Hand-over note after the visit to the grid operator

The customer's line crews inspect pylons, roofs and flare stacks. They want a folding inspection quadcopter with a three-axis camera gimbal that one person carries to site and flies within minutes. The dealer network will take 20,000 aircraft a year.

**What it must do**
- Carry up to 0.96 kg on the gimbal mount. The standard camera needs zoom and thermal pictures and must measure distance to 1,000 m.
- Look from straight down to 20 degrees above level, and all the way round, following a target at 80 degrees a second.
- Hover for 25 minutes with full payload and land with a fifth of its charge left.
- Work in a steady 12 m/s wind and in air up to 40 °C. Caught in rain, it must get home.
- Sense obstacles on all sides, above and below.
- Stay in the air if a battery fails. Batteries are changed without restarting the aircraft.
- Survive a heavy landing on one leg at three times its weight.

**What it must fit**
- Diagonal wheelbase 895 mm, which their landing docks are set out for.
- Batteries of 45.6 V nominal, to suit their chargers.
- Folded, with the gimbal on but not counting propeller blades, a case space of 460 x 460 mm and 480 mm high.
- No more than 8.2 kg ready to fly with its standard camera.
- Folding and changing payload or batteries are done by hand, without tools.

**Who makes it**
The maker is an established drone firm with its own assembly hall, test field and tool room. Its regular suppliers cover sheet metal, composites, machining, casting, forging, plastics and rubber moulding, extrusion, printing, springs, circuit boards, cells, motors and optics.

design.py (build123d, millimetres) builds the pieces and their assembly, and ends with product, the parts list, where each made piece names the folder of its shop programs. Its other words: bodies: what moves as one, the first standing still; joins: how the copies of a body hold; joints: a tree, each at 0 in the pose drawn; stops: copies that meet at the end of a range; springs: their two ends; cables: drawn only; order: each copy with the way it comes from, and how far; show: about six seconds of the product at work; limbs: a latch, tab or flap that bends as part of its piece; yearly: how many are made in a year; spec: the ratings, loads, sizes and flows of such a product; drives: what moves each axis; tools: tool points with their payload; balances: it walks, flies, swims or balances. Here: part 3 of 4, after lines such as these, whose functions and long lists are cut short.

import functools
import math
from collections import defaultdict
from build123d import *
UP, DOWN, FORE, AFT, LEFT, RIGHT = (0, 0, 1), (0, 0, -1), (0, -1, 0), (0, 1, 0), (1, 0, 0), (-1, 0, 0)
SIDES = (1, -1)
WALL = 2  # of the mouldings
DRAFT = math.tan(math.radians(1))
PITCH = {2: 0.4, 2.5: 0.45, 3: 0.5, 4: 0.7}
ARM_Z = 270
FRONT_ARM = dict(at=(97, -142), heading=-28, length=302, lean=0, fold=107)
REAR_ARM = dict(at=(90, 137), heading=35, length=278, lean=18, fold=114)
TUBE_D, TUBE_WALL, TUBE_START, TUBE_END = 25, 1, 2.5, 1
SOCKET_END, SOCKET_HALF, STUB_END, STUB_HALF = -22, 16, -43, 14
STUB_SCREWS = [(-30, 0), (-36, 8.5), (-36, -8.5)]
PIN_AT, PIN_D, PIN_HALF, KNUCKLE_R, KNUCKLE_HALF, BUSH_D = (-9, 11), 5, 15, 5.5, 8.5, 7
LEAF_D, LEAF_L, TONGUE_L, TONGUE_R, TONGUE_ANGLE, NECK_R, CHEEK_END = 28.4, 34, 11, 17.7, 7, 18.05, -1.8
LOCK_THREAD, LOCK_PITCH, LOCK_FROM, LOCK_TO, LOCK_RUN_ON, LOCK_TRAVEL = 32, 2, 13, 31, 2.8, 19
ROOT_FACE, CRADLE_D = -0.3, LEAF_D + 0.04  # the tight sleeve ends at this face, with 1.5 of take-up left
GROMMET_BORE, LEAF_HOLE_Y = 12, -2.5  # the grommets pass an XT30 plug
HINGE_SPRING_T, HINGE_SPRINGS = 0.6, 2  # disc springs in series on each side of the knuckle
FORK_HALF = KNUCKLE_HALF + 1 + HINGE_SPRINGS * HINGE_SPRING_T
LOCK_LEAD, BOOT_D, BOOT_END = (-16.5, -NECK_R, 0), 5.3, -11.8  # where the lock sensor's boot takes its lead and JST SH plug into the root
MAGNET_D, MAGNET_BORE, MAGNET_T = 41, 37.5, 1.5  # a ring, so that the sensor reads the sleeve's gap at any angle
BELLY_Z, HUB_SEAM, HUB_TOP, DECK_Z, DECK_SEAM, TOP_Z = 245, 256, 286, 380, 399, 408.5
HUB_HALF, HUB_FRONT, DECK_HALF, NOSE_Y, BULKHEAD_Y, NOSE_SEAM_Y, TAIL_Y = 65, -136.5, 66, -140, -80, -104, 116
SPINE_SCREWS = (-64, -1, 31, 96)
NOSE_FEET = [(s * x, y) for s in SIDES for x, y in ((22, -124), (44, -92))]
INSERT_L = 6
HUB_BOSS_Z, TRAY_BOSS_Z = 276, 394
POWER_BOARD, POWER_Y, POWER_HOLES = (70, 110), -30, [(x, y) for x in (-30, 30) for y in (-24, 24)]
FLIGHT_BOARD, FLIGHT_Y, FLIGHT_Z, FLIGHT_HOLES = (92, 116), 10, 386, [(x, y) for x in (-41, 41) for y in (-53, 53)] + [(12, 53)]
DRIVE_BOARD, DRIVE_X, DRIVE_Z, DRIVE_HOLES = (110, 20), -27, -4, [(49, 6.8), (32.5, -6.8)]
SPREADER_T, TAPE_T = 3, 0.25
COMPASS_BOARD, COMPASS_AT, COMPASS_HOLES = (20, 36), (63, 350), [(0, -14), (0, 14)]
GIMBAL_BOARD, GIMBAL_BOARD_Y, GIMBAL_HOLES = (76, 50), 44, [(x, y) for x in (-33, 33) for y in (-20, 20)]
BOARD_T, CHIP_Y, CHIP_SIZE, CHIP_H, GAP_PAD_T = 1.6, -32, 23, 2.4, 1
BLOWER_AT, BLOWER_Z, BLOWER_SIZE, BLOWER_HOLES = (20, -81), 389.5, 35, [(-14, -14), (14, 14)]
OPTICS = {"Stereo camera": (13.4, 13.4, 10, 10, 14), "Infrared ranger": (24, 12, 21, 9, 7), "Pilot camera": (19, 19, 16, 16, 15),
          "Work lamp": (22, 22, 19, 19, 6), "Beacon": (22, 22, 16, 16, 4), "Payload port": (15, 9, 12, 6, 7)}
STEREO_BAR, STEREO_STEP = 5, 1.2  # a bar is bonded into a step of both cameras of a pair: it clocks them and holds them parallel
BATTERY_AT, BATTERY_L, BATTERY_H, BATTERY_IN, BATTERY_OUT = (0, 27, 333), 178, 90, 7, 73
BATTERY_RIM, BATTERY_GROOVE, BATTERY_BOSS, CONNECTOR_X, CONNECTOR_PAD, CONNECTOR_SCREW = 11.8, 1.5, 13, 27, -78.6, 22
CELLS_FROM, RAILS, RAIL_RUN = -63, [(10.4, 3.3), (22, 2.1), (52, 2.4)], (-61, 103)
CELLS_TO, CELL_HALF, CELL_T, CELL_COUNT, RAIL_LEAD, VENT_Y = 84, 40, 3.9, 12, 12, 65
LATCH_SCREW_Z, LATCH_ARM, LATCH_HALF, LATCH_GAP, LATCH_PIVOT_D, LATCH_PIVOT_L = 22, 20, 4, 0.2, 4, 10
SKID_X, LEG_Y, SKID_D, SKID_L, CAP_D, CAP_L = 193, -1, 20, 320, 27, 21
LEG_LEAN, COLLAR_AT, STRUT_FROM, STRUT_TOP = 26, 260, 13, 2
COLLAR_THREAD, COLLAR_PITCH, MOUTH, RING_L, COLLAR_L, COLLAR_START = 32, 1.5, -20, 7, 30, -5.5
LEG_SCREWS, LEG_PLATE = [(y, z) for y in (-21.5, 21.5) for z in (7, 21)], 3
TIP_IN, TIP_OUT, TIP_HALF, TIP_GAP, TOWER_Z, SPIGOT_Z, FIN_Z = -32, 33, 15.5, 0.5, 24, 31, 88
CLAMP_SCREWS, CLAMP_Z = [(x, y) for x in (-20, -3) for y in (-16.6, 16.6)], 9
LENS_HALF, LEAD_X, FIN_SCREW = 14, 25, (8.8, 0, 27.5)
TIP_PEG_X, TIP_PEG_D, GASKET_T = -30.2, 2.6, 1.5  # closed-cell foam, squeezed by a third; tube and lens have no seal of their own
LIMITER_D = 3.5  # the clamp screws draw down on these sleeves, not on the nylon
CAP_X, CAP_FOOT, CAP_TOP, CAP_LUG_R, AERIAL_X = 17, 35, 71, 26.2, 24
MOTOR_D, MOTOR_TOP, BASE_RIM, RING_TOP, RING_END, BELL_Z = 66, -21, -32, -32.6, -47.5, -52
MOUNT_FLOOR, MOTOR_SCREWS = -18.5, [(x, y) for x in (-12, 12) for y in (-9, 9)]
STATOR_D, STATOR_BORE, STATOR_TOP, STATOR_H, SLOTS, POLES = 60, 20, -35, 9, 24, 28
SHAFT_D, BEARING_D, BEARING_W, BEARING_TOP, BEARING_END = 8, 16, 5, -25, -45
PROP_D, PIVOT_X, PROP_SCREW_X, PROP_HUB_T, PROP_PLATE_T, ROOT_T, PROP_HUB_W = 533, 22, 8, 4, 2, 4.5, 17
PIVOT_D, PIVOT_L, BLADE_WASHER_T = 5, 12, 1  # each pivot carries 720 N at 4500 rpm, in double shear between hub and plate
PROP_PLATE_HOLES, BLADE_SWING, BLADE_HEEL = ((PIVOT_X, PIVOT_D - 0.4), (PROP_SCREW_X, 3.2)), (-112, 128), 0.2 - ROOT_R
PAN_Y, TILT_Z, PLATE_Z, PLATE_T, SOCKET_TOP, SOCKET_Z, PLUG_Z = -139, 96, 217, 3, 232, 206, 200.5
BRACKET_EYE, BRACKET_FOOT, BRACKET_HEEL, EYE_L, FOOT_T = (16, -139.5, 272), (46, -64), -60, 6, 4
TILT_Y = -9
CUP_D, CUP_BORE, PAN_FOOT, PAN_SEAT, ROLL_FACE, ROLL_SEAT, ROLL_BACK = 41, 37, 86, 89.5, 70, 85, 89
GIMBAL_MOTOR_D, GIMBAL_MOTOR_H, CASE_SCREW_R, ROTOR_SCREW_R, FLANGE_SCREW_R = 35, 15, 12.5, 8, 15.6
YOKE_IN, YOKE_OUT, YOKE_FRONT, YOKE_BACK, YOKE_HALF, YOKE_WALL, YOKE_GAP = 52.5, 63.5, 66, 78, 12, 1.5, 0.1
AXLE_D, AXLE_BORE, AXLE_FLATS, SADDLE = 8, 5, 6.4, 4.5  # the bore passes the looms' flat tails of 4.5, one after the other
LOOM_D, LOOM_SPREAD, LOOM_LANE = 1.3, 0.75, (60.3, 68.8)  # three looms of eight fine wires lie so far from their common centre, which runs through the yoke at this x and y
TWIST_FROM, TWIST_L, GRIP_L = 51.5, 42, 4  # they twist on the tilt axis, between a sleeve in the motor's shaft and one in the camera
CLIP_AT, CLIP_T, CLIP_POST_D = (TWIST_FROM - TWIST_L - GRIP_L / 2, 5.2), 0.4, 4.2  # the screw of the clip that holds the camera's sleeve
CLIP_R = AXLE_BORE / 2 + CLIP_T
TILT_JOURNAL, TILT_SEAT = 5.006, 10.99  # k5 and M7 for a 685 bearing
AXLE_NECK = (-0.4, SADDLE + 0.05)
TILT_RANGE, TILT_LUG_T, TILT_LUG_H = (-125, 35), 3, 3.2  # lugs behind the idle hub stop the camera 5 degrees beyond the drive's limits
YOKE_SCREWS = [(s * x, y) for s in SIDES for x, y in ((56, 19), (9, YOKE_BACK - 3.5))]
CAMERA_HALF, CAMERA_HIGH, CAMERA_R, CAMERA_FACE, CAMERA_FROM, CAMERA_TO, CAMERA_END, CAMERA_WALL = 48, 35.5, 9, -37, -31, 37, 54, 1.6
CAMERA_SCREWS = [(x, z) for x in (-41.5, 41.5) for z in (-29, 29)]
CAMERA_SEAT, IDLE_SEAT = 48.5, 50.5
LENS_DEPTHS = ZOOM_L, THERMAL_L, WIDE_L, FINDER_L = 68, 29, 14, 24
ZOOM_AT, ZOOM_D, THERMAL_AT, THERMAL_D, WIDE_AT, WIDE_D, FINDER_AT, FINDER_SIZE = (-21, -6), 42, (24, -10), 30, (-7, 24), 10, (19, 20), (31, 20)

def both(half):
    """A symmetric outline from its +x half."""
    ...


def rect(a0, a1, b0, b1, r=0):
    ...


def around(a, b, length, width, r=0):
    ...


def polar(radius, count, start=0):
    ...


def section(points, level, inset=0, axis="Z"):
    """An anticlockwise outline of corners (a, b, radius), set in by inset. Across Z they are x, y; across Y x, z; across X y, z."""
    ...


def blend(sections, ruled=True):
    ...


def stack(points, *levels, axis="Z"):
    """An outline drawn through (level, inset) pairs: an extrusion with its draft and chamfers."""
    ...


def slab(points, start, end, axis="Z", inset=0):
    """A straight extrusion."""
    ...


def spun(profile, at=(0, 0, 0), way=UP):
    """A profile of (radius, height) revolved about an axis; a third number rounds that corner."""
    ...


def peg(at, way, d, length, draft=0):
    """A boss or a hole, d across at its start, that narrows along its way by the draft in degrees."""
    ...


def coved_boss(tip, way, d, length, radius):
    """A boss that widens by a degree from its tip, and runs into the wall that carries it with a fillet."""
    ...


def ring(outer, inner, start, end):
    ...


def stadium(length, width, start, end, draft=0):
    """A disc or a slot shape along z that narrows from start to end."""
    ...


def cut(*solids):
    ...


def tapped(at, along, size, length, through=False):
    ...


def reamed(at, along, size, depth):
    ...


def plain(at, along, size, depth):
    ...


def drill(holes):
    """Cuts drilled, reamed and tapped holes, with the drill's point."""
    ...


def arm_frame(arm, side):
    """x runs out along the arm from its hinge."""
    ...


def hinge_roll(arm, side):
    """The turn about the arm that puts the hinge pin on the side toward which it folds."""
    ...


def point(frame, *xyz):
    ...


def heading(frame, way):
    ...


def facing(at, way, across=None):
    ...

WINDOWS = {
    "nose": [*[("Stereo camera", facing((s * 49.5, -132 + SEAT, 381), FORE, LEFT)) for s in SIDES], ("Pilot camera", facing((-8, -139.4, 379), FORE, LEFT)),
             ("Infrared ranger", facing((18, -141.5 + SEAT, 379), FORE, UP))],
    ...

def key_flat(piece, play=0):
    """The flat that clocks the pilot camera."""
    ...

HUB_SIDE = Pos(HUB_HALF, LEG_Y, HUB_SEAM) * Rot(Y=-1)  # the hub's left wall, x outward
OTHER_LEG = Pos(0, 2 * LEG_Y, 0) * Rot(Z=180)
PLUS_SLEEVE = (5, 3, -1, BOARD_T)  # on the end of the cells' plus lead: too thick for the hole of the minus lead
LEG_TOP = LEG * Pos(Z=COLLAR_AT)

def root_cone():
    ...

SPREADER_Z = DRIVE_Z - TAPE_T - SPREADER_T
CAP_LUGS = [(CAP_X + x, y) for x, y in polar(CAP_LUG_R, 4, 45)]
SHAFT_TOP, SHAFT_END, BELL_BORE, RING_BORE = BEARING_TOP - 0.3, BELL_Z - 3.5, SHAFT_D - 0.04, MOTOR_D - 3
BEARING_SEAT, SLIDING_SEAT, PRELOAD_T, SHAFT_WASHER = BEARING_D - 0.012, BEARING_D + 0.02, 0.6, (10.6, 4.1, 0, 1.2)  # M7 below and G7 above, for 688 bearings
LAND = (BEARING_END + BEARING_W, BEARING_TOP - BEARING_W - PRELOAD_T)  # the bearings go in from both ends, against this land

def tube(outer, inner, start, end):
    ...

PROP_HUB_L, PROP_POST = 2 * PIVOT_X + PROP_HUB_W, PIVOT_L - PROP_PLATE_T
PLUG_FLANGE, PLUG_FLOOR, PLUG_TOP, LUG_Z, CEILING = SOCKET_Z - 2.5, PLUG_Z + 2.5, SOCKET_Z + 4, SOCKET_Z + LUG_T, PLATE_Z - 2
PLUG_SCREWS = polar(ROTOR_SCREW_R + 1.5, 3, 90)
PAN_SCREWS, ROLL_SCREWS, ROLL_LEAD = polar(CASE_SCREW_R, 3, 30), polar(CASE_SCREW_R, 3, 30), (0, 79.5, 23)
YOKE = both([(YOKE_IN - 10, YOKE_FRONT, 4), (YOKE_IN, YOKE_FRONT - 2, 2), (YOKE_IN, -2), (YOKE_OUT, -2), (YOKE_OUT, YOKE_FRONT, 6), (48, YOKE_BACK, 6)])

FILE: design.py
def yoke_body(wall=0):
    arms = stack(YOKE, (-0.2 - wall, wall), (9.5 - 0.4 * wall, 0.3 + wall), (YOKE_HALF - wall, 1.6 + 0.5 * wall))
    hub = [(0, YOKE_IN - 0.4 + wall), (14 - wall, YOKE_IN - 0.1 + wall), (14 - wall, YOKE_OUT - 1 - wall), (12.5 - wall, YOKE_OUT + 0.3 - wall), (0, YOKE_OUT + 1 - wall)]
    return arms.fuse(*[Rot(Z=90 - 90 * s) * Rot(Y=90) * spun(hub) for s in SIDES])


YOKE_SADDLES = [facing((s * YOKE_IN, 0, 0), (s, 0, 0), AFT) for s in SIDES] + [facing((0, YOKE_BACK, 0), FORE, LEFT)]  # z runs into the yoke


def yoke_holes(upper):
    return [tapped((x, y, YOKE_GAP), UP, 2, 5) if upper else plain((x, y, YOKE_GAP), UP, 2.2, YOKE_HALF + 1) for x, y in YOKE_SCREWS]


def yoke_half(upper, cast=False):
    pads = [stack(around(s * (YOKE_IN + SADDLE / 2 - 1), 0, SADDLE + 2, 13), (-3, 0.25), (14, -0.35)) for s in SIDES]
    pads += [stack(around(0, YOKE_BACK - SADDLE / 2 + 1, 18, SADDLE + 2), (-3, 0.25), (14, -0.35)), *[peg((x, y, -3), UP, 4.6, 16, -2) for x, y in YOKE_SCREWS]]
    with BuildPart() as half:
        add(yoke_body())
        cut(yoke_body(YOKE_WALL).cut(*pads))
        split(bisect_by=Plane.XY.offset(YOKE_GAP))  # the halves stay apart, so that their screws squeeze the shafts
        flats = both([(AXLE_D / 2 - 0.1, -AXLE_FLATS / 2), (AXLE_D / 2 + 0.03, 0), (AXLE_D / 2 - 0.1, AXLE_FLATS / 2)])
        cut(*[place * slab(flats, -1, SADDLE + 0.5) for place in YOKE_SADDLES])
        if upper:
            add(stack(rect(-YOKE_IN - 0.3, TILT_LUG_H - YOKE_IN, 9.5, 13), (YOKE_GAP, 0), (YOKE_GAP + TILT_LUG_T, 0.08)))
        if not cast:
            drill(yoke_holes(upper))
    return half.part


def make_upper_yoke():
    return yoke_half(upper=True)


def make_lower_yoke():
    return yoke_half(upper=False)


def axle_flats():
    """The yoke halves close on these and hold the shaft both ways."""
    return [slab(around(0, s * (AXLE_FLATS / 2 + 2), 12, 4), *AXLE_NECK) for s in SIDES]


IDLE_AXLE = [(2.2, -7), (TILT_JOURNAL / 2, -6.7), (TILT_JOURNAL / 2, IDLE_SEAT - YOKE_IN), (3.3, IDLE_SEAT - YOKE_IN), (3.3, -1.5), (AXLE_D / 2, -1.5), (AXLE_D / 2, SADDLE + 1)]


def make_idle_axle():
    with BuildPart() as axle:
        add(spun([(0, IDLE_AXLE[0][1]), *IDLE_AXLE, (0, IDLE_AXLE[-1][1])]))
        cut(ring(AXLE_D + 1, AXLE_FLATS, *AXLE_NECK))
    return axle.part


CAMERA = around(0, 0, 2 * CAMERA_HALF, 2 * CAMERA_HIGH, CAMERA_R)
CAMERA_TAPER = 1
CAMERA_BODY_HOLES = [*[tapped((x, y, z), way, 2, 5) for x, z in CAMERA_SCREWS for y, way in ((CAMERA_FROM, AFT), (CAMERA_TO, FORE))],
                     *[tapped((CAMERA_SEAT, y, z), RIGHT, 2, 2.8, True) for y, z in polar(FLANGE_SCREW_R, 3, 60)], reamed((-IDLE_SEAT, 0, 0), LEFT, TILT_SEAT, 7)]
CLIP_POST = (CLIP_AT[0], CLIP_R - 2 * CLIP_T, CLIP_AT[1])  # the clip's loop hangs beside its tip, out of the driver's way
CAMERA_FRONT_HOLES = [*[plain((x, CAMERA_FROM, z), FORE, 2.2, 4.5) for x, z in CAMERA_SCREWS], tapped(CLIP_POST, FORE, 2, 5)]
CAMERA_BACK_HOLES = [*[plain((x, CAMERA_TO, z), AFT, 2.2, 4.5) for x, z in CAMERA_SCREWS], *[tapped((x, GIMBAL_BOARD_Y, z), AFT, 2, 5.2) for x, z in GIMBAL_HOLES]]


def camera_corners(wide, narrow):
    """Fillings of the four corners that take the screws, drafted from one y to another."""
    lean = abs(wide - narrow) * 0.6 * DRAFT
    return [stack(around(x * 1.12, z * 1.17, 15, 15, 2.5), (wide, -lean), (narrow, 0), axis="Y") for x, z in CAMERA_SCREWS]


def make_camera_body(cast=False):
    with BuildPart() as body:
        add(stack(CAMERA, (CAMERA_FROM, CAMERA_TAPER), (CAMERA_TO, 0), axis="Y"))
        add([peg((CAMERA_SEAT, 0, 0), RIGHT, 37, 2, -10), spun([(0, 46), (18.5, 46), (18, CAMERA_SEAT), (9, CAMERA_SEAT), (8.5, IDLE_SEAT), (0, IDLE_SEAT)], way=RIGHT)])
        add(blend([section(rect(-half, half, -CAMERA_HIGH - drop, 2 - CAMERA_HIGH), y, axis="Y") for y, half, drop in ((CAMERA_TO - 30, 15, 0.7), (CAMERA_TO, 16, 1.1))]))  # pad under the tail
        for end, z in zip(TILT_RANGE, (YOKE_GAP - TILT_LUG_T, YOKE_GAP + TILT_LUG_T)):
            add(Rot(X=end) * stack(rect(7, 12.5, z, z + TILT_LUG_T), (0.2 - CAMERA_SEAT, 0), (-CAMERA_SEAT - TILT_LUG_H, 0.06), axis="X"))
        cut(stack(CAMERA, (CAMERA_FROM - 1, CAMERA_TAPER + CAMERA_WALL + 0.2), (CAMERA_TO + 1, CAMERA_WALL - 0.1), axis="Y").cut(*camera_corners(CAMERA_FROM - 2, CAMERA_TO + 2)))
        cut(peg((CAMERA_SEAT + 1, 0, 0), RIGHT, 26.8, 6, 3), peg((-IDLE_SEAT - 1, 0, 0), LEFT, 10.2, 8, 3))
        if not cast:
            drill(CAMERA_BODY_HOLES)
    return body.part


def make_camera_front(cast=False):
    at = lambda centre, y: (centre[0], y, centre[1])
    with BuildPart() as front:
        add(stack(CAMERA, (CAMERA_FACE, 3), (CAMERA_FACE + 2, CAMERA_TAPER + 0.1), (CAMERA_FROM, CAMERA_TAPER), axis="Y"))
        add(peg(at(ZOOM_AT, CAMERA_FACE + 1), FORE, ZOOM_D + 5.6, 5, 4))
        cut(stack(CAMERA, (CAMERA_FACE + 2, 3.4), (CAMERA_FROM + 1, CAMERA_TAPER + CAMERA_WALL), axis="Y").cut(*camera_corners(CAMERA_FACE, CAMERA_FROM + 2)))
        cut(peg(at(ZOOM_AT, CAMERA_FACE - 4.5), AFT, ZOOM_D + 0.2, 7, -1), *[peg(at(c, CAMERA_FACE - 0.5), AFT, d + 0.2, 3, -1) for c, d in ((THERMAL_AT, THERMAL_D), (WIDE_AT, WIDE_D))])
        cut(stack(around(*FINDER_AT, *FINDER_SIZE, 3), (CAMERA_FACE - 0.5, -0.1), (CAMERA_FACE + 2.5, -0.16), axis="Y"))
        cut(*[peg(at(c, CAMERA_FROM - 4), FORE, 4.2, 3, -4) for c in CAMERA_SCREWS])
        for (x, z), d in ((ZOOM_AT, ZOOM_D), (THERMAL_AT, THERMAL_D), (WIDE_AT, WIDE_D)):
            add(stack(around(x, z - d / 2 - 1.1, 6, 1.6), (CAMERA_FACE + 1.5, 0), (CAMERA_FACE + 4, 0.08), axis="Y"))
        add(coved_boss(CLIP_POST, FORE, CLIP_POST_D, CLIP_POST[1] - CAMERA_FACE - 2, 0.8))  # carries the loom clip, between the modules
        if not cast:
            drill(CAMERA_FRONT_HOLES)
    return front.part


def camera_back_body(wall=0):
    return stack(CAMERA, (CAMERA_TO - bool(wall), wall), (CAMERA_END - 6 - 0.4 * wall, 0.3 + wall), (CAMERA_END - wall, 5 + 0.4 * wall), axis="Y")


def camera_wells(grow=0):
    return [stack(around(x * 1.12, z * 1.17, 14.6, 14.6, 2.3), (CAMERA_TO + 4 - 3 * grow, -grow), (CAMERA_END + 1, -0.5 - grow), axis="Y") for x, z in CAMERA_SCREWS]


def make_camera_back(cast=False):
    with BuildPart() as back:
        add(camera_back_body())
        add([stack(around(s * 45.2, 4 * k, 5.2, 2.2, 0.8), (CAMERA_TO + 3, 0), (CAMERA_END - 1, 0.35), axis="Y") for s in SIDES for k in range(-5, 6)])  # cooling ribs
        cut(camera_back_body(CAMERA_WALL).cut(*camera_wells(CAMERA_WALL)))
        cut(*camera_wells())
        add([peg((x, GIMBAL_BOARD_Y, z), AFT, 4.6, CAMERA_END - GIMBAL_BOARD_Y - 1, -3) for x, z in GIMBAL_HOLES])
        if not cast:
            drill(CAMERA_BACK_HOLES)
    return back.part


# ---------------------------------------------------------------- bought parts

SCREW_HEADS = {"ISO7380": {2.5: (4.7, 1.4), 3: (5.7, 1.65), 4: (7.6, 2.2)}, "ISO4762": {2: (3.8, 2), 2.5: (4.5, 2.5), 3: (5.5, 3)}, "ISO7045": {2: (4, 1.6)},
               "TAPPING": {2.2: (4.2, 1.83), 2.9: (5.5, 2.41)}}


def make_screw(standard, d, length):
    across, high = SCREW_HEADS[standard][d]
    r = across / 2
    head = {"ISO4762": [(r, 0.9 * high), (0.91 * r, high)], "ISO7380": [(r, 0.15 * high), (0.91 * r, 0.4 * high), (0.5 * r, high)]}.get(standard, [(r, 0.5 * high), (0.65 * r, high)])
    tip = [(0.1 * d, -length), (d / 2, 0.8 * d - length)] if standard == "TAPPING" else [(0.38 * d, -length), (d / 2, 0.12 * d - length)]
    with BuildPart() as screw:
        add(spun([(0, -length), *tip, (d / 2, 0), (r, 0), *head, (0, high)]))
        with BuildSketch(Plane.XY.offset(high)):
            RegularPolygon(0.38 * d, 6)
        extrude(amount=-0.55 * high, mode=Mode.SUBTRACT)
    return screw.part


SHOULDER_SCREWS = {4: (3, 3.8, 7, 1.8), 5: (4, 5, 9, 2)}  # by shoulder: thread and its length, head and its height


def shoulder_screw(d, length):
    size, threaded, head, high = SHOULDER_SCREWS[d]
    r, top = d / 2 - 0.01, length + high
    with BuildPart() as screw:
        add(spun([(0, -threaded), (size / 2, -threaded), (size / 2, 0), (r, 0), (r, length), (head / 2, length), (head / 2, top - 0.3), (head / 2 - 0.3, top), (0, top)]))
        with BuildSketch(Plane.XY.offset(length + 0.4)):
            RegularPolygon(0.29 * d, 6)
        extrude(amount=high, mode=Mode.SUBTRACT)
    return screw.part


def make_blade_screw():
    return shoulder_screw(PIVOT_D, PIVOT_L)


def make_latch_screw():
    return shoulder_screw(LATCH_PIVOT_D, LATCH_PIVOT_L)


def make_lock_nut():
    with BuildPart() as nut:
        with BuildSketch():
            RegularPolygon(3.5, 6, major_radius=False)
        extrude(amount=3.2)
        add(peg((0, 0, 3.2), UP, 6.6, 1.8, 15))
        Hole(2)
    return nut.part


def make_hinge_bush():
    with BuildPart() as bush:
        add(spun([(PIN_D / 2, -4), (BUSH_D / 2 - 0.3, -4), (BUSH_D / 2, -3.5), (BUSH_D / 2, 0), (5.5, 0), (5.5, 1), (PIN_D / 2, 1)]))
    return bush.part


def grommet(hole, bore, wall):
    with BuildPart() as rubber:
        add([ring(hole, bore, 0, wall), ring(hole + 1.6, bore, -0.8, 0), ring(hole + 1.6, bore, wall, wall + 0.8)])
    return rubber.part


def make_hinge_grommet():
    return grommet(14.7, GROMMET_BORE, 2)


def make_leaf_grommet():
    return grommet(14.7, GROMMET_BORE, TUBE_START)


def make_motor_grommet():
    return grommet(6.8, 4.6, MOUNT_FLOOR - MOTOR_TOP)


def make_lock_sensor():
    with BuildPart() as sensor:
        add(stack(rect(SOCKET_END + 2, -2, -8, 8, 2), (-14, 0), (-NECK_R - 1.2, 0), (-NECK_R - 2.2, 1), axis="Y"))
        cut(root_cone())
        add(peg((LOCK_LEAD[0], BOOT_END, 0), FORE, BOOT_D, NECK_R + BOOT_END + 1))
    return sensor.part


def make_arm_tube(arm):
    with BuildPart() as spar:
        add(tube(TUBE_D, TUBE_D - 2 * TUBE_WALL, TUBE_START, arm["length"] + TUBE_END))
        cut(peg((0, 0, arm["length"] + TIP_PEG_X), RIGHT, TIP_PEG_D + 0.1, TUBE_D))
    return spar.part


def make_stator_stack():
    with BuildPart() as core:
        with BuildSketch(Plane.XY.offset(STATOR_TOP)):
            Circle(STATOR_D / 2)
            Circle(STATOR_D / 2 - 1.5, mode=Mode.SUBTRACT)
            with PolarLocations(STATOR_D / 2, SLOTS, 180 / SLOTS):
                Rectangle(5, 1.6, mode=Mode.SUBTRACT)
            with PolarLocations(23, SLOTS):
                Rectangle(12, 2.2)
            Circle(18.5)
            Circle(STATOR_BORE / 2, mode=Mode.SUBTRACT)
        extrude(amount=-STATOR_H)
    return core.part


def make_stator_winding():
    with BuildPart() as winding:
        with BuildSketch(Plane.XY.offset(STATOR_TOP + 2)):
            with PolarLocations(23.5, SLOTS):
                Rectangle(9, 4.6)
        extrude(amount=-STATOR_H - 4)
        with BuildSketch(Plane.XY.offset(STATOR_TOP)):
            with PolarLocations(23, SLOTS):
                Rectangle(12, 2.2)
        extrude(amount=-STATOR_H, mode=Mode.SUBTRACT)
        add(ring(40, 36, STATOR_TOP + 0.5, STATOR_TOP + 2.5))  # the links between the coils
    return winding.part


def make_magnet_ring():
    with BuildPart() as magnets:
        with BuildSketch(Plane.XY.offset(STATOR_TOP + 0.5)):
            Circle(RING_BORE / 2 - 0.02)
            Circle(STATOR_D / 2 + 0.3, mode=Mode.SUBTRACT)
            with PolarLocations(STATOR_D / 2, POLES):
                Rectangle(2, 1, mode=Mode.SUBTRACT)
        extrude(amount=BEARING_END - STATOR_TOP - 0.5)
    return magnets.part


def make_optic(piece):
    bezel_l, bezel_w, body_l, body_w, depth = OPTICS[piece]
    r = bezel_w / 2
    with BuildPart() as unit:
        add(stadium(body_l, body_w, 0, -depth))
        if piece == "Stereo camera":
            cut(slab(rect(-r, r, STEREO_STEP, r), -depth, STEREO_BAR - depth))
        elif piece == "Pilot camera":
            cut(*key_flat(piece))
        add(stadium(bezel_l, bezel_w, 0, 1))
        if piece == "Beacon":
            add(spun([(0, 1), (10, 1), (8, 2.5), (7.5, 6), (6, 9), (3.3, 10.8), (0, 11.3)]))
        elif piece == "Payload port":
            cut(stadium(8.4, 2.6, 1, -5.5))  # USB-C receptacle
        else:
            cut(*[spun([(0, 0.7), (0.3 * r, 0.5), (0.55 * r, -0.3), (r - 1.3, 1), (0, 1)], (x, 0, 0)) for x in {(bezel_l - bezel_w) / 2, (bezel_w - bezel_l) / 2}])
    return unit.part


def block(length, width, height, r=1):
    with BuildPart() as part:
        with BuildSketch():
            RectangleRounded(length, width, r)
        extrude(amount=height)
    return part.part


IMU_PAD, IMU_CARRIER, IMU_UNIT = (7, 7, 5, 1), (60, 22, 3, 3), (20, 16, 7, 2)  # 55 g on four pads of soft foam, 1.2 N a mm in all: 24 Hz


def make_inertial_pad():
    return block(*IMU_PAD)


def make_inertial_carrier():
    return block(*IMU_CARRIER)


def make_payload_lead_plug():
    with BuildPart() as plug:
        add([stadium(8.44, 2.64, -5, 1), stadium(14, 8, 1, 4), peg((0, 0, 4), UP, 7.5, 12, 5)])  # USB-C plug
    return plug.part


def make_blower():
    with BuildPart() as blower:
        add([slab(around(0, 0, BLOWER_SIZE, BLOWER_SIZE, 3), 0, 1.5), peg((0, 0, 0), UP, 33, 10), slab(rect(-16, 8, 0, BLOWER_SIZE / 2), 0, 10)])
        cut(ring(24, 12, 2, 11), slab(rect(-14.5, 6.5, 5, 20), 2, 8.5))
        with BuildSketch(Plane.XY.offset(2)):
            with PolarLocations(8.3, 11):
                Rectangle(5.6, 0.6, rotation=20)
        extrude(amount=6)
        with Locations(*BLOWER_HOLES):
            Hole(1.2)
    return blower.part


def connector_blades(start, end, play=0):
    return [slab(around(0, 5 * k, 7 + play, 1 + play), start, end, "Y") for k in range(-2, 3)]


def make_battery_connector():
    face = BATTERY_AT[1] - BATTERY_L / 2 - CONNECTOR_PAD
    with BuildPart() as connector:
        add([slab(around(0, 0, 12, 32, 1), -5, face, "Y"), slab(around(0, 0, 16, 52, 3), 0, 2, "Y"), *connector_blades(face, face + 7)])
        cut(*[peg((0, -1, s * CONNECTOR_SCREW), AFT, 2.4, 4) for s in SIDES])
    return connector.part


def make_battery_socket():
    with BuildPart() as socket:
        add([slab(around(0, 0, 12, 32, 1), 0, 9, "Y"), slab(around(0, 0, 15, 35, 1), 2.3, 4, "Y")])
        cut(*connector_blades(-1, 7.5, 0.3))
    return socket.part


def make_cell_pack():
    with BuildPart() as pack:
        add([stack(rect(CELLS_FROM, CELLS_TO, -CELL_HALF, CELL_HALF, 2), (x, 0.6), (x - 0.6, 0), (x - CELL_T + 0.6, 0), (x - CELL_T, 0.6), axis="X")
             for x in (BATTERY_OUT - WALL - k * CELL_T for k in range(CELL_COUNT))])
    return pack.part


def make_gimbal_motor_case():
    with BuildPart() as case:
        add(ring(GIMBAL_MOTOR_D, AXLE_D + 0.1, 0, 10))
        cut(*[peg((x, y, 0), UP, 2.5, 5) for x, y in PAN_SCREWS])
    return case.part


def gimbal_rotor():
    return spun([(AXLE_BORE / 2, 0.5), (AXLE_D / 2, 0.5), (AXLE_D / 2, 10), (7, 10), (7, 10.4), (GIMBAL_MOTOR_D / 2 - 0.5, 10.4), (GIMBAL_MOTOR_D / 2 - 0.5, GIMBAL_MOTOR_H), (AXLE_BORE / 2, GIMBAL_MOTOR_H)])


def make_pan_motor_rotor():
    with BuildPart() as rotor:
        add(gimbal_rotor())
        cut(*[peg((x, y, GIMBAL_MOTOR_H), DOWN, 2, 4.2) for x, y in PLUG_SCREWS])
    return rotor.part


def make_roll_motor_rotor():
    yoke = ROLL_SEAT - YOKE_BACK - TILT_Y
    with BuildPart() as rotor:
        add([gimbal_rotor(), ring(AXLE_D, AXLE_BORE, GIMBAL_MOTOR_H, yoke + SADDLE + 1)])
        cut(*[Pos(Z=yoke) * flat for flat in axle_flats()])
    return rotor.part


def make_tilt_motor_case():
    with BuildPart() as case:
        add([ring(26, AXLE_D + 0.1, -11, 0), ring(36, AXLE_D + 0.1, 0, 1.6)])
        with Locations(*polar(FLANGE_SCREW_R, 3, 60)):
            Hole(1.1)
    return case.part

def make_tilt_motor_rotor():
    yoke = YOKE_IN - CAMERA_SEAT
    with BuildPart() as rotor:
        add([ring(AXLE_D, AXLE_BORE, -12, yoke + SADDLE + 1), ring(24, AXLE_BORE, -13, -11.05), ring(11, AXLE_BORE, 1.65, 2.6)])
        cut(*[Pos(Z=yoke) * flat for flat in axle_flats()])
    return rotor.part


def make_lens_module(d, proud, depth, sunk, core=None):
    """z looks out of the camera; its shoulder lies against the inside of the front at z = 0. core: the width of a narrower body behind the lens."""
    r = d / 2
    tail = [(core / 2, -depth), (core / 2, 11 - depth), (r - 1, 11 - depth)] if core else [(r - 1, -depth)]
    with BuildPart() as module:
        add(spun([(0, -depth), *tail, (r - 1, -3), (r + 1, -3), (r + 1, 0), (r, 0), (r, proud), (r - 1, proud), (r - 1.2 - sunk * 0.6, proud - sunk), (0, proud - sunk + 0.3)]))
        cut(slab(rect(-r, r, -r - 2, -r - 0.3), -4, 1))
    return module.part


def make_rangefinder():
    with BuildPart() as finder:
        add([slab(around(0, 0, *FINDER_SIZE, 3), -FINDER_L, 2), slab(around(0, 0, *FINDER_SIZE, 3), -2, 0, inset=-0.8)])
    return finder.part


CONTACT_Z = 209  # where the payload's contacts meet


def make_socket_contacts():
    with BuildPart() as contacts:
        add(spun([(0, CONTACT_Z), (6.5, CONTACT_Z), (6.5, PLATE_Z - 3.5), (8.5, PLATE_Z - 3.5), (8.5, PLATE_Z - 2), (6.92, PLATE_Z - 2), (6.92, PLATE_Z + 10), (0, PLATE_Z + 10)]))
    return contacts.part


def make_plug_contacts():
    with BuildPart() as contacts:
        add(spun([(0, PLUG_FLOOR + 2), (4.5, PLUG_FLOOR + 2), (4.5, PLUG_FLOOR - 1), (4.92, PLUG_FLOOR - 1), (4.92, PLUG_FLOOR), (7, PLUG_FLOOR), (7, CONTACT_Z), (0, CONTACT_Z)]))
    return contacts.part


def make_cable_bush():
    with BuildPart() as bush:
        add([ring(AXLE_BORE + 1.2, AXLE_BORE, -4.5, 0), ring(AXLE_BORE + 2, AXLE_BORE, 0, 0.8)])
    return bush.part


def make_loom_sleeve():
    """As it lies round the three looms."""
    return tube(AXLE_BORE + 0.2, 2 * LOOM_SPREAD + LOOM_D, -GRIP_L / 2, GRIP_L / 2)


def make_loom_clip():
    """The looms run along x; the screw draws both ends of the strip together."""
    with BuildPart() as clip:
        with BuildSketch(Plane.YZ):
            Circle(CLIP_R)
            with Locations((0, -CLIP_R)):
                Rectangle(CLIP_AT[1] + CLIP_POST_D / 2, 2 * CLIP_T, align=Align.MIN)
            Circle(CLIP_R - CLIP_T, mode=Mode.SUBTRACT)
        extrude(amount=GRIP_L / 2, both=True)
        with Locations((0, CLIP_AT[1])):
            Hole(1.1)
    return clip.part


# ---------------------------------------------------------------- pieces

NYLON, BLEND, CAST, BAR = "PA6-GF30", "PC-ABS", "aluminium A380", "aluminium 6061-T6"
GREY, BLACK, PAINT, GREY_PAINT, ANODISED = "#45484c plastic", "#202124 plastic", "#202124 paint", "#45484c paint", "black anodised"
MADE = {
    (NYLON, GREY): ["Hub", "Belly cover", "Nose frame", "Spine", "Deck tray"],
    (BLEND, GREY): ["Nose cover", "Top cover", "Socket cap", "Pan arm cover"],
    (BLEND + " V0", "#303236 plastic"): ["Battery shell", "Battery lid"],
    (NYLON, BLACK): ["Latch bar", "Payload catch", "Damper pin", "Strut ring", "Leg collar", "Skid tee", "Lock sleeve", "Tip cover", "Anticlockwise blade", "Clockwise blade"],
    ("ASA", "#303236 plastic"): ["Antenna fin", "Antenna base", "Antenna cap"],
    ("PC", "#e0282a plastic"): ["Lamp lens"],
    ("rubber EPDM", "black rubber"): ["Skid cap"],
    ("foam", "black rubber"): ["Tip gasket", "Duct gasket", "Cell pad", "Inertial pad"],
    ("PC V0", BLACK): ["Cell guard"],
    ("silicone", "dark grey rubber"): ["Left port cover", "Right port cover", "Power button", "Damper", "Rim seal"],
    ("fabric", "black fabric"): ["Intake mesh", "Exhaust mesh"],
    (CAST, GREY_PAINT): ["Leg socket", "Front hinge root", "Left hinge root", "Right hinge root", "Hinge leaf", "Pan arm", "Upper yoke", "Lower yoke", "Camera body", "Camera front", "Camera back"],
    (CAST, PAINT): ["Leg bridge", "Latch plate", "Motor mount", "Motor base", "Motor bell", "Propeller hub", "Gimbal bracket", "Damper plate", "Heat sink", "Payload socket", "Lock ring", "Payload plug"],
    (BAR, "aluminium"): ["Shaft spacer"],
    ("aluminium 5052-H32", ANODISED): ["Propeller plate"],
    ("aluminium 5052-H32", GREY_PAINT): ["Arm tie"],
    ("aluminium 1050-H14", "aluminium"): ["Heat spreader"],
    ("stainless steel 304", "stainless steel"): ["Shaft washer", "Inertial carrier"],
    ("stainless steel 303", "stainless steel"): ["Idle axle"],
    ("stainless steel 420", "stainless steel"): ["Motor shaft", "Hinge pin"],
    ("mild steel S235", PAINT): ["Rotor ring"],
    ("FR4", "green"): ["Power board", "Flight board", "Drive board", "Battery board", "Compass board", "Gimbal board"],
}
PIECES = {name: {"folder": name.lower().replace(" ", "_"), "material": material, "finish": finish} for (material, finish), names in MADE.items() for name in names}
PIECES["Rear lamp lens"] = {**PIECES["Lamp lens"], "finish": "#5a5e62 plastic"}


def thread(male, d, pitch, start, end):
    return {"male": male, "d": d, "pitch": pitch, "from": list(start), "to": list(end)}


for name, planned in {"Hinge leaf": thread(True, LOCK_THREAD, LOCK_PITCH, (LOCK_FROM + 1, 0, 0), (LOCK_TO, 0, 0)),
                      "Lock sleeve": thread(False, LOCK_THREAD, LOCK_PITCH, (0, 0, LOCK_FROM), (0, 0, LOCK_TO + LOCK_RUN_ON)),
                      "Leg socket": thread(True, COLLAR_THREAD, COLLAR_PITCH, (0, 0, MOUTH), (0, 0, -3.5)),
                      "Leg collar": thread(False, COLLAR_THREAD, COLLAR_PITCH, (0, 0, COLLAR_START), (0, 0, MOUTH - 1))}.items():
    PIECES[name]["threads"] = [planned]


def bought(name, material, finish, grams, **more):
    return {"bought": name, "material": material, "finish": finish, "grams": grams, **more}


def pivot_screw(d, length, grams):
    size, threaded, *_ = SHOULDER_SCREWS[d]
    return bought(f"low-head shoulder screw {d} x {length}, M{size}, A2-70", "stainless steel", "blackened steel", grams, threads=[thread(True, size, PITCH[size], (0, 0, 0), (0, 0, -threaded))])


def carbon_tube(d, length, more=""):
    return bought(f"roll-wrapped carbon tube {d} x {TUBE_WALL}, cut to {length:g}{more}", "carbon fibre epoxy", "#26272a plastic", round(math.pi * (d - TUBE_WALL) * TUBE_WALL * length * 0.00155))


STRUT_L = COLLAR_AT + STRUT_TOP - STRUT_FROM - 0.5
STATOR = "wound stator 6009 for a brushless outrunner motor, 24 slots, 130 KV, 52 V 18 A"
PAN_MOTOR, ROLL_MOTOR = (f"brushless gimbal motor 3510 with encoder, slip ring and flat-cable sockets, {output}, 24 V, 0.3 N m peak" for output in ("flange output", "hollow shaft"))
TILT_MOTOR = "brushless gimbal motor 2608 with encoder, hollow shaft, 24 V, 0.15 N m peak"
CASE_THREADS = [thread(False, 2.5, PITCH[2.5], (x, y, 0), (x, y, 5)) for x, y in PAN_SCREWS]
PIECES |= {
    "Front arm tube": carbon_tube(TUBE_D, FRONT_ARM["length"] + TUBE_END - TUBE_START, " and drilled"),
    "Rear arm tube": carbon_tube(TUBE_D, REAR_ARM["length"] + TUBE_END - TUBE_START, " and drilled"),
    "Strut tube": carbon_tube(TUBE_D, STRUT_L),
    "Skid tube": carbon_tube(SKID_D, SKID_L),
    "Stator stack": bought(STATOR, "laminated silicon steel", "steel", 88),
    "Stator winding": bought(STATOR, "copper, varnished", "copper", 42),
    "Magnet ring": bought("neodymium magnet ring 63 x 60.6 x 10.5, 28 poles, N42SH", "neodymium", "nickel", 17),
    "Motor bearing inner": {"bought": "BEARING 688"}, "Motor bearing outer": {"bought": "BEARING 688"},
    "Tilt bearing inner": {"bought": "BEARING 685"}, "Tilt bearing outer": {"bought": "BEARING 685"},
    "Pin washer": {"bought": "ISO7089 M3"}, "Blade washer": {"bought": "NYLON M5"},
    "Lock nut": {"bought": "ISO10511 M4"}, "Bracket insert": {"bought": f"INSERT M3x{INSERT_L}"},
    "Sleeve magnet": bought(f"bonded ring magnet {MAGNET_D} x {MAGNET_BORE} x {MAGNET_T}, magnetised along its axis", "bonded neodymium", BLACK, 1.9),
    "Clamp sleeve": bought(f"compression limiter {LIMITER_D} x 2.7 x {CLAMP_Z + TIP_GAP}", "stainless steel", "stainless steel", 0.3),
    "Damper clip": bought("push-on retaining washer 3 x 9.7", "stainless spring steel 301", "blackened steel", 0.1, flexible=True),
    "Battery vent": bought("pressure vent, a membrane on a self-adhesive polyester ring, 12 across", "pet", "white plastic", 0.1),
    "Plus sleeve": bought(f"copper tube {PLUS_SLEEVE[0]} x {PLUS_SLEEVE[1]}, cut to {BOARD_T + 1:g}, soldered to the cell stack's plus lead by its maker", "copper", "copper", 0.3),
    "Thermal tape": bought(f"insulating thermal adhesive tape on glass cloth, {TAPE_T} thick, cut to shape", "acrylic and glass", "white plastic", 0.7),
    "Blade screw": pivot_screw(PIVOT_D, PIVOT_L, 3.2),
    "Latch screw": pivot_screw(LATCH_PIVOT_D, LATCH_PIVOT_L, 1.5),
    "Blade spring": bought("light wave spring 5.3 x 10, 80 N a mm, free height 1", "stainless spring steel 301", "stainless steel", 0.1, flexible=True),
    "Latch spring": bought("compression spring 0.8 x 6.2, free length 8, 10.5 N a mm", "stainless spring steel 301", "stainless steel", 0.3),
    "Catch spring": bought("compression spring 0.3 x 2.9, free length 12, 0.5 N a mm", "stainless spring steel 301", "stainless steel", 0.05),
    "Hinge spring": bought("disc spring DIN 2093 A 10, 10 x 5.2 x 0.5, free height 0.75, 325 N", "stainless spring steel 301", "stainless steel", 0.22, flexible=True),
    "Bearing spring": bought("bearing preload wave spring 13 x 15.8, 40 N a mm, free height 1.2", "stainless spring steel 301", "stainless steel", 0.1, flexible=True),
    "Bayonet spring": bought("wave spring 30.6 x 33.6, 160 N a mm, free height 1.3", "stainless spring steel 301", "stainless steel", 0.4, flexible=True),
    "Hinge grommet": bought("rubber grommet, hole 15, bore 12, wall 2", "rubber", "black rubber", 0.5),
    "Leaf grommet": bought("rubber grommet, hole 15, bore 12, wall 2.5", "rubber", "black rubber", 0.5),
    "Motor grommet": bought("rubber grommet, hole 7, bore 4.6, wall 2.5", "rubber", "black rubber", 0.2),
    "Hinge bush": bought("flanged plain bush 5 x 7 x 5, flange 11, plastic", "filled pa6 with solid lubricant", "dark grey plastic", 0.22),
    "Lock sensor": bought("potted linear Hall sensor 3.3 V", "pbt", GREY, 1.5),
    "Stereo camera": bought("sealed global-shutter camera module 3.3 V 0.2 W", "glass and pc", "#0c0d10 plastic", 2.5),
    "Infrared ranger": bought("infrared time-of-flight sensor module 3.3 V 0.2 W", "glass and pc", "#2a1418 plastic", 3),
    "Pilot camera": bought("wide-angle 1080p camera module 3.3 V 0.6 W", "glass and pc", "#0c0d10 plastic", 8),
    "Work lamp": bought("sealed LED lamp module 12 V 1 W", "pc and aluminium", "#d8dade plastic", 4),
    "Beacon": bought("LED strobe beacon module 12 V 1 W", "pc and aluminium", "#f4f4e4 plastic", 5),
    "Payload port": bought("sealed USB-C socket", "pbt and stainless steel", BLACK, 1.5),
    "Service port": bought("sealed USB-C socket, board mount, raised", "pbt and stainless steel", BLACK, 2),
    "Payload lead plug": bought("moulded USB-C plug", "pvc and stainless steel", "black rubber", 3),
    "Blower": bought("radial blower 35 x 35 x 10, 12 V 1 W", "pbt", "black plastic", 10),
    "Vision processor": bought("vision processor module 23 x 23, 3.3 V 5 W", "silicon on laminate", "nickel", 4),
    "Radio module": bought("shielded 2.4 and 5.8 GHz radio module with its oscillator, two power amplifiers and filters, USB, 3.3 V 1.5 W", "silicon on laminate", "nickel", 1.5),
    "Inertial unit": bought("inertial sensor module with barometer, 3.3 V", "aluminium", "aluminium", 12),
    "Battery connector": bought("blade battery connector, 5 poles, 60 V 60 A, plug", "pbt and plated copper", BLACK, 18),
    "Battery socket": bought("blade battery connector, 5 poles, 60 V 60 A, socket", "pbt and plated copper", BLACK, 9),
    "Cell pack": bought("lithium pouch cell stack 12S, 45.6 V 5.9 Ah, with thermistor", "lithium polymer", "aluminium", 1170),
    "Radio antenna": bought("printed dipole antenna 2.4 and 5.8 GHz", "FR4", "green", 2),
    "Satellite antenna": bought("helical GNSS antenna with radio dipole, 36 x 28", "ceramic and FR4", "copper", 16),
    "Socket contacts": bought("spring-pin connector, 24 V 4 A, pins", "pbt and plated brass", BLACK, 5),
    "Plug contacts": bought("spring-pin connector, 24 V 4 A, pads", "pbt and plated brass", BLACK, 1.5),
    "Thermal pad": bought("thermal gap pad 23 x 23 x 1, 6 W/mK", "silicone", "grey rubber", 1.6),
    "Cable bush": bought("rubber grommet with one flange, hole 6, bore 5", "rubber", "black rubber", 0.1),
    "Loom sleeve": bought(f"silicone tube {AXLE_BORE} x 2, cut to {GRIP_L} and slit", "silicone", "grey rubber", 0.1),
    "Loom clip": bought(f"P-clip for a cable of {AXLE_BORE}, strip {GRIP_L} x {CLIP_T}, hole 2.2", "stainless steel", "stainless steel", 0.3),
    "Pan motor case": bought(PAN_MOTOR, "aluminium and copper", ANODISED, 38, threads=CASE_THREADS),
    "Pan motor rotor": bought(PAN_MOTOR, "steel and aluminium", ANODISED, 18, threads=[thread(False, 2, 0.4, (*at, GIMBAL_MOTOR_H), (*at, GIMBAL_MOTOR_H - 4.2)) for at in PLUG_SCREWS]),
    "Roll motor case": bought(ROLL_MOTOR, "aluminium and copper", ANODISED, 38, threads=CASE_THREADS),
    "Roll motor rotor": bought(ROLL_MOTOR, "steel and aluminium", ANODISED, 20),
    "Tilt motor case": bought(TILT_MOTOR, "aluminium and copper", ANODISED, 30),
    "Tilt motor rotor": bought(TILT_MOTOR, "steel and aluminium", "steel", 12),
    "Zoom camera": bought("zoom camera module 20 MP, 3 W", "glass and aluminium", "#16282c plastic", 170),
    "Thermal camera": bought("thermal camera core 640 x 512 with lens, 1 W", "germanium and aluminium", "#0c0d10 plastic", 45),
    "Wide camera": bought("wide camera module 12 MP, 0.5 W", "glass and pc", "#0c0d10 plastic", 4),
    "Rangefinder": bought("laser rangefinder module 1200 m, 1 W", "glass and aluminium", "#c4c8ce plastic", 28),
}


# ---------------------------------------------------------------- assembly

PLACES, BODIES, SCREWS, STEREO_BARS = defaultdict(list), {"frame": []}, {}, {}
JOINS, JOINTS, STOPS, SPRINGS, DRIVES, CABLES = [], [], [], [], [], []


class Bench:
    """Puts copies in order, in a frame and on a body. Each comes in along its way, which is given in its own coordinates."""

    def __init__(self, frame=Location(), body="frame"):
        self.frame, self.body, self.steps = frame, body, []

    def copy(self, piece, place=Location(), body=None):
        PLACES[piece].append(self.frame * place)
        name = f"{piece}-{len(PLACES[piece])}"
        BODIES.setdefault(body or self.body, []).append(name)
        return name

    def step(self, names, way, travel):
        self.steps.append({"put": names, "from": [round(v, 6) for v in heading(self.frame, way)], "travel": travel})

    def put(self, piece, place=Location(), way=UP, travel=40, body=None, **joins):
        name = self.copy(piece, place, body)
        self.step([name], heading(place, way), travel)
        JOINS.extend([name, other, kind] for kind, other in joins.items())
        return name

    def screw(self, standard, d, length, points, way=UP, body=None, travel=3):
        # Machine screws, shoulder screws too, go in with thread locker, which is not listed as a join
        size = f"{d}x{length}" if standard == "TAPPING" else f"M{d}x{length}"
        piece = {"TAPPING": "Tapping", "ISO7380": "Button", "ISO4762": "Cap", "ISO7045": "Pan head"}[standard] + " screw " + size
        PIECES[piece], SCREWS[piece] = {"bought": f"{standard} {size}", "material": "stainless steel 304", "finish": "blackened steel"}, (standard, d, length)
        self.step([self.copy(piece, facing(at, way), body) for at in points], way, length + travel)

    def unit(self, parts, place, way=UP, travel=30):
        names = [self.copy(piece, place, body) for piece, body in parts]
        self.step(names, heading(place, way), travel)
        return names

    def group(self, name, bench, way, travel):
        self.steps.append({"group": name, "steps": bench.steps})
        self.step(["@" + name], way, travel)

    def joint(self, name, kind, on, at, axis, moves=None, **more):
        JOINTS.append({"name": name, "type": kind, "on": on, "moves": moves or name, "at": point(self.frame, *at), "axis": heading(self.frame, axis), **more})

    def optics(self, shell, host):
        units = [self.put(piece, place, travel=20, glue=host) for piece, place in WINDOWS[shell]]  # bonded window and module are one
        eyes = [(unit, place) for unit, (piece, place) in zip(units, WINDOWS[shell]) if piece == "Stereo camera"]
        for (one, a), (other, b), pair in zip(eyes[::2], eyes[1::2], ("side", "side", "tail") if shell == "tray" else (shell,)):
            piece, base = pair.capitalize() + " stereo bar", (a.inverse() * b).position.X
            STEREO_BARS[piece] = length = round(abs(base)) + 6
            PIECES[piece] = bought(f"pultruded carbon bar {STEREO_BAR} x {STEREO_BAR}, cut to {length}", "carbon fibre epoxy", BLACK, round(STEREO_BAR ** 2 * length * 0.00155, 1))
            place = a * Pos(base / 2, STEREO_STEP + STEREO_BAR / 2, -OPTICS["Stereo camera"][4])
            JOINS.append([self.put(piece, place, DOWN, 6, glue=one), other, "glue"])
            if shell == "tray":
                self.steps[-1] = {"put": self.steps[-1]["put"], "path": [[round(6 * v, 3) for v in heading(place, DOWN)], [0, 0, 30]]}
        return units


def assemble_motor(tip, spin, arm, rotor):
    bench, bells = Bench(tip, arm), Bench(tip * spin, rotor)
    base = bench.put("Motor base")
    rings = [("Motor bearing outer", arm), ("Motor bearing inner", rotor)]
    JOINS.append([bench.unit(rings, Pos(Z=BEARING_END), DOWN)[0], base, "press"])
    bench.put("Shaft spacer", body=rotor)
    bench.put("Bearing spring", Pos(Z=LAND[1]))  # 24 N of preload
    bench.unit(rings, Pos(Z=BEARING_TOP - BEARING_W))
    stator, _ = bench.unit([("Stator stack", arm), ("Stator winding", arm)], Location(), DOWN)
    bell = bells.put("Motor bell")
    bells.put("Motor shaft", press=bell)
    magnets = bells.put("Magnet ring", glue=bells.put("Rotor ring", glue=bell))
    JOINS.append([stator, base, "glue"])
    bench.group(rotor + " bell", bells, DOWN, 40)
    bench.put("Shaft washer", Pos(Z=BEARING_TOP), body=rotor)
    bench.screw("ISO7380", 4, 8, [(0, 0, BEARING_TOP + SHAFT_WASHER[3])], body=rotor)
    DRIVES.append({"joint": rotor, "by": [stator, magnets], "rated": 0.6, "peak": 1.2, "speed": 4500 * 6, "brake": False})
    return bench


def assemble_propeller(frame, rotor, hand):
    bench = Bench(frame, rotor)
    bench.put("Propeller hub")
    pivots = [Rot(Z=turn) * Pos(PIVOT_X, 0, -PROP_HUB_T) for turn in (0, 180)]
    for k, pivot in enumerate(pivots, 1):
        name = rotor.replace("rotor", f"blade {k}")
        washer = bench.put("Blade washer", pivot * Pos(Z=-BLADE_WASHER_T), DOWN)
        wing = bench.put("Anticlockwise blade" if hand > 0 else "Clockwise blade", pivot * Pos(Z=-BLADE_WASHER_T - ROOT_T / 2), DOWN, body=name)
        bench.put("Blade spring", pivot * Pos(Z=-BLADE_WASHER_T - ROOT_T - 0.5), DOWN)
        bench.joint(name, "hinge", rotor, pivot.position, UP, range=sorted(hand * end for end in BLADE_SWING), holds_by=[washer, wing])  # the spring presses them with 40 N
    bench.put("Propeller plate", Pos(Z=-PROP_POST - PROP_PLATE_T), DOWN)
    for pivot in pivots:
        bench.put("Blade screw", pivot * Pos(Z=PROP_HUB_T) * Rot(X=180))
        bench.put("Lock nut", pivot * Pos(Z=PROP_HUB_T), travel=8)
    return bench


def stowed(side):
    """Before an arm folds, the blades on its side are laid together: the front pair under its arm, the rear pair out of the front arm's way."""
    settings = {}
    for corner, arm, _, blade_angle in (row for row in ARMS if row[2] == side):
        hand = -side if arm is FRONT_ARM else side
        turn = 90 - (10 if arm is FRONT_ARM else 60) * hand - blade_angle + arm_frame(arm, side).orientation.Z
        settings |= {corner + " rotor": round(hand * turn) % 360, corner + " blade 1": 90, corner + " blade 2": -90}
    return settings


def assemble_arm(line, corner, arm, side, blade_angle):
    frame, roll, front = arm_frame(arm, side), Rot(X=hinge_roll(arm, side)), arm is FRONT_ARM
    name, rotor, lock, hand = corner + " arm", corner + " rotor", corner + " lock", -side if front else side
    root = line.put("Front hinge root" if front else "Left hinge root" if side > 0 else "Right hinge root", frame * (roll if front else Location()), LEFT)
    web = frame * roll * facing((SOCKET_END - 2.5, -1, 0), LEFT)
    line.put("Hinge grommet", web, travel=45, snap=root)
    line.screw("ISO7380", 3, 6, [point(frame, x, y, HUB_TOP - ARM_Z) for x, y in STUB_SCREWS])
    line.put("Lock sensor", frame * roll, FORE, 10, glue=root)

    bench = Bench(frame * roll, name)
    leaf = bench.put("Hinge leaf")
    for s in SIDES:
        bench.put("Hinge bush", facing((*PIN_AT, s * KNUCKLE_HALF), (0, 0, s)), press=leaf)
        for k in range(HINGE_SPRINGS, 0, -1):  # their friction, 0.4 N m, keeps a folded arm folded
            bench.put("Hinge spring", facing((*PIN_AT, s * (FORK_HALF - k * HINGE_SPRING_T)), (0, 0, s)))
    bench.put("Leaf grommet", facing((0, LEAF_HOLE_Y, 0), LEFT), snap=leaf)
    spar = bench.put("Front arm tube" if front else "Rear arm tube", roll.inverse() * Rot(Y=90), glue=leaf)
    sleeves = Bench(bench.frame * facing((ROOT_FACE, 0, 0), LEFT, DOWN), lock)
    sleeve = sleeves.put("Lock sleeve")
    sleeves.put("Sleeve magnet", way=DOWN, glue=sleeve)
    bench.group(lock, sleeves, LEFT, arm["length"] + 10)
    rear_first = {lock.replace("front", "rear"): UNLOCKED, name.replace("front", "rear"): REAR_ARM["fold"]} if front else {}
    bench.joint(name, "hinge", "frame", (*PIN_AT, 0), UP, range=[0, arm["fold"]], after={lock: UNLOCKED, **stowed(side), **rear_first}, holds_by=[sleeve, root])
    bench.joint(lock, "screw", name, (0, 0, 0), LEFT, range=[0, UNLOCKED], pitch=LOCK_PITCH, comes_out=True)  # off its thread, it stays on the tube
    STOPS.extend([{"joint": name, "at": 0, "between": [leaf, root]}, {"joint": lock, "at": 0, "between": [sleeve, root]}])

    tip = Bench(frame * Pos(X=arm["length"]), name)
    spin = Rot(Z=blade_angle - frame.orientation.Z)
    tip.joint(rotor, "hinge", name, (0, 0, BELL_Z), (0, 0, hand))
    mount = tip.put("Motor mount")
    tip.put("Motor grommet", Pos(LEAD_X, 0, MOTOR_TOP), snap=mount)
    tip.group(corner + " motor", assemble_motor(tip.frame, spin, name, rotor), DOWN, 20)
    tip.screw("ISO7380", 3, 8, [(x, y, MOUNT_FLOOR) for x, y in MOTOR_SCREWS])
    tape = tip.put("Thermal tape", Pos(DRIVE_X, 0, DRIVE_Z - TAPE_T), glue=tip.put("Heat spreader", Pos(DRIVE_X, 0, SPREADER_Z)))
    tip.put("Drive board", Pos(DRIVE_X, 0, DRIVE_Z), glue=tape)
    tip.screw("ISO7045", 2, 10, [(DRIVE_X + x, y, DRIVE_Z + BOARD_T) for x, y in DRIVE_HOLES])
    bench.frame = tip.frame
    bench.group(corner + " tip", tip, LEFT, 95)
    JOINS.append([spar, mount, "glue"])
    bench.put("Lamp lens" if front else "Rear lamp lens", glue=mount)

    for s in SIDES:
        bench.put("Tip gasket", Rot(X=90 - 90 * s) * Pos(Z=-GASKET_T / 2), (0, 0, s))
    cover = bench.put("Tip cover")  # its peg sets the motor upright while the glue cures
    for x, y in CLAMP_SCREWS:
        bench.put("Clamp sleeve", Pos(x, y, -TIP_GAP), travel=25)
    bench.screw("ISO4762", 2.5, 16, [(x, y, CLAMP_Z) for x, y in CLAMP_SCREWS])
    if front:
        bench.put("Radio antenna", Pos(AERIAL_X, 0, SPIGOT_Z - 4), glue=cover)
        bench.put("Antenna fin", travel=70)
    else:
        dome = Bench(tip.frame, name)
        dome.put("Satellite antenna", Pos(CAP_X, 0, CAP_FOOT), glue=dome.put("Antenna base"))
        dome.put("Antenna cap")
        dome.screw("TAPPING", 2.2, 6.5, [(x, y, CAP_FOOT - WALL) for x, y in CAP_LUGS], DOWN)
        bench.group(corner + " antenna", dome, UP, 20)
    bench.screw("TAPPING", 2.2, 6.5, [FIN_SCREW], RIGHT)

    line.group(name, bench, heading(frame, LEFT), 40)
    pin = frame * roll * Pos(*PIN_AT)
    line.put("Hinge pin", pin, DOWN, 32)
    for end in (pin, pin * Rot(X=180)):
        line.put("Pin washer", end * Pos(Z=PIN_HALF), travel=5)
        line.screw("ISO7380", 3, 6, [point(end, 0, 0, PIN_HALF + 0.5)], heading(end, UP))
    hub = tip.frame * spin * Pos(Z=BELL_Z)
    line.group(corner + " propeller", assemble_propeller(hub, rotor, hand), DOWN, 20)
    line.screw("ISO7380", 3, 18, [point(hub, s * PROP_SCREW_X, 0, -PROP_POST - PROP_PLATE_T) for s in SIDES], DOWN, rotor)


UNLOCKED = 360 * LOCK_TRAVEL / LOCK_PITCH
ARMS = [("front left", FRONT_ARM, 1, -40), ("front right", FRONT_ARM, -1, 25), ("rear left", REAR_ARM, 1, 15), ("rear right", REAR_ARM, -1, 10)]
COMPASS = facing((2, *COMPASS_AT), LEFT, AFT)
POWER = Pos(0, POWER_Y, HUB_BOSS_Z) * Rot(Y=180)
FLIGHT_TOP, TRAY_FLOOR = FLIGHT_Z + BOARD_T, DECK_Z + WALL
IMU_AT, CARRIER_Y = (15, 84), 86


def assemble_core(line):
    hub = line.put("Hub")
    for s in SIDES:
        line.put("Bracket insert", facing((s * BRACKET_EYE[0], HUB_FRONT + 0.3, BRACKET_EYE[2]), FORE), travel=10, press=hub)
    spine = Bench()
    spine.put("Spine")
    spine.put("Compass board", COMPASS)
    spine.screw("TAPPING", 2.2, 6.5, [point(COMPASS, x, y, BOARD_T) for x, y in COMPASS_HOLES], LEFT)
    nose = Bench()
    nose.put("Nose frame")
    for s in SIDES:
        nose.put("Battery connector", Pos(s * CONNECTOR_X, CONNECTOR_PAD, BATTERY_AT[2]) * Rot(Y=90 - 90 * s), AFT)
        nose.screw("TAPPING", 2.2, 6.5, [(s * CONNECTOR_X, CONNECTOR_PAD + 2, BATTERY_AT[2] + k * CONNECTOR_SCREW) for k in SIDES], AFT)
    line.group("nose", nose, UP, 20)
    line.group("spine", spine, AFT, 220)
    line.screw("TAPPING", 2.9, 9.5, [(x, y, HUB_TOP - WALL) for x, y in NOSE_FEET + [(0, y) for y in SPINE_SCREWS]], DOWN)
    line.put("Power board", POWER)
    line.screw("TAPPING", 2.2, 6.5, [point(POWER, x, y, BOARD_T) for x, y in POWER_HOLES], DOWN)
    line.put("Leg bridge", way=DOWN)
    for turn in (Location(), OTHER_LEG):
        line.put("Leg socket", turn * LEG_TOP, LEFT)
        line.screw("ISO7380", 3, 10, [point(turn * HUB_SIDE, LEG_PLATE, y, z) for y, z in LEG_SCREWS], heading(turn * HUB_SIDE, LEFT))
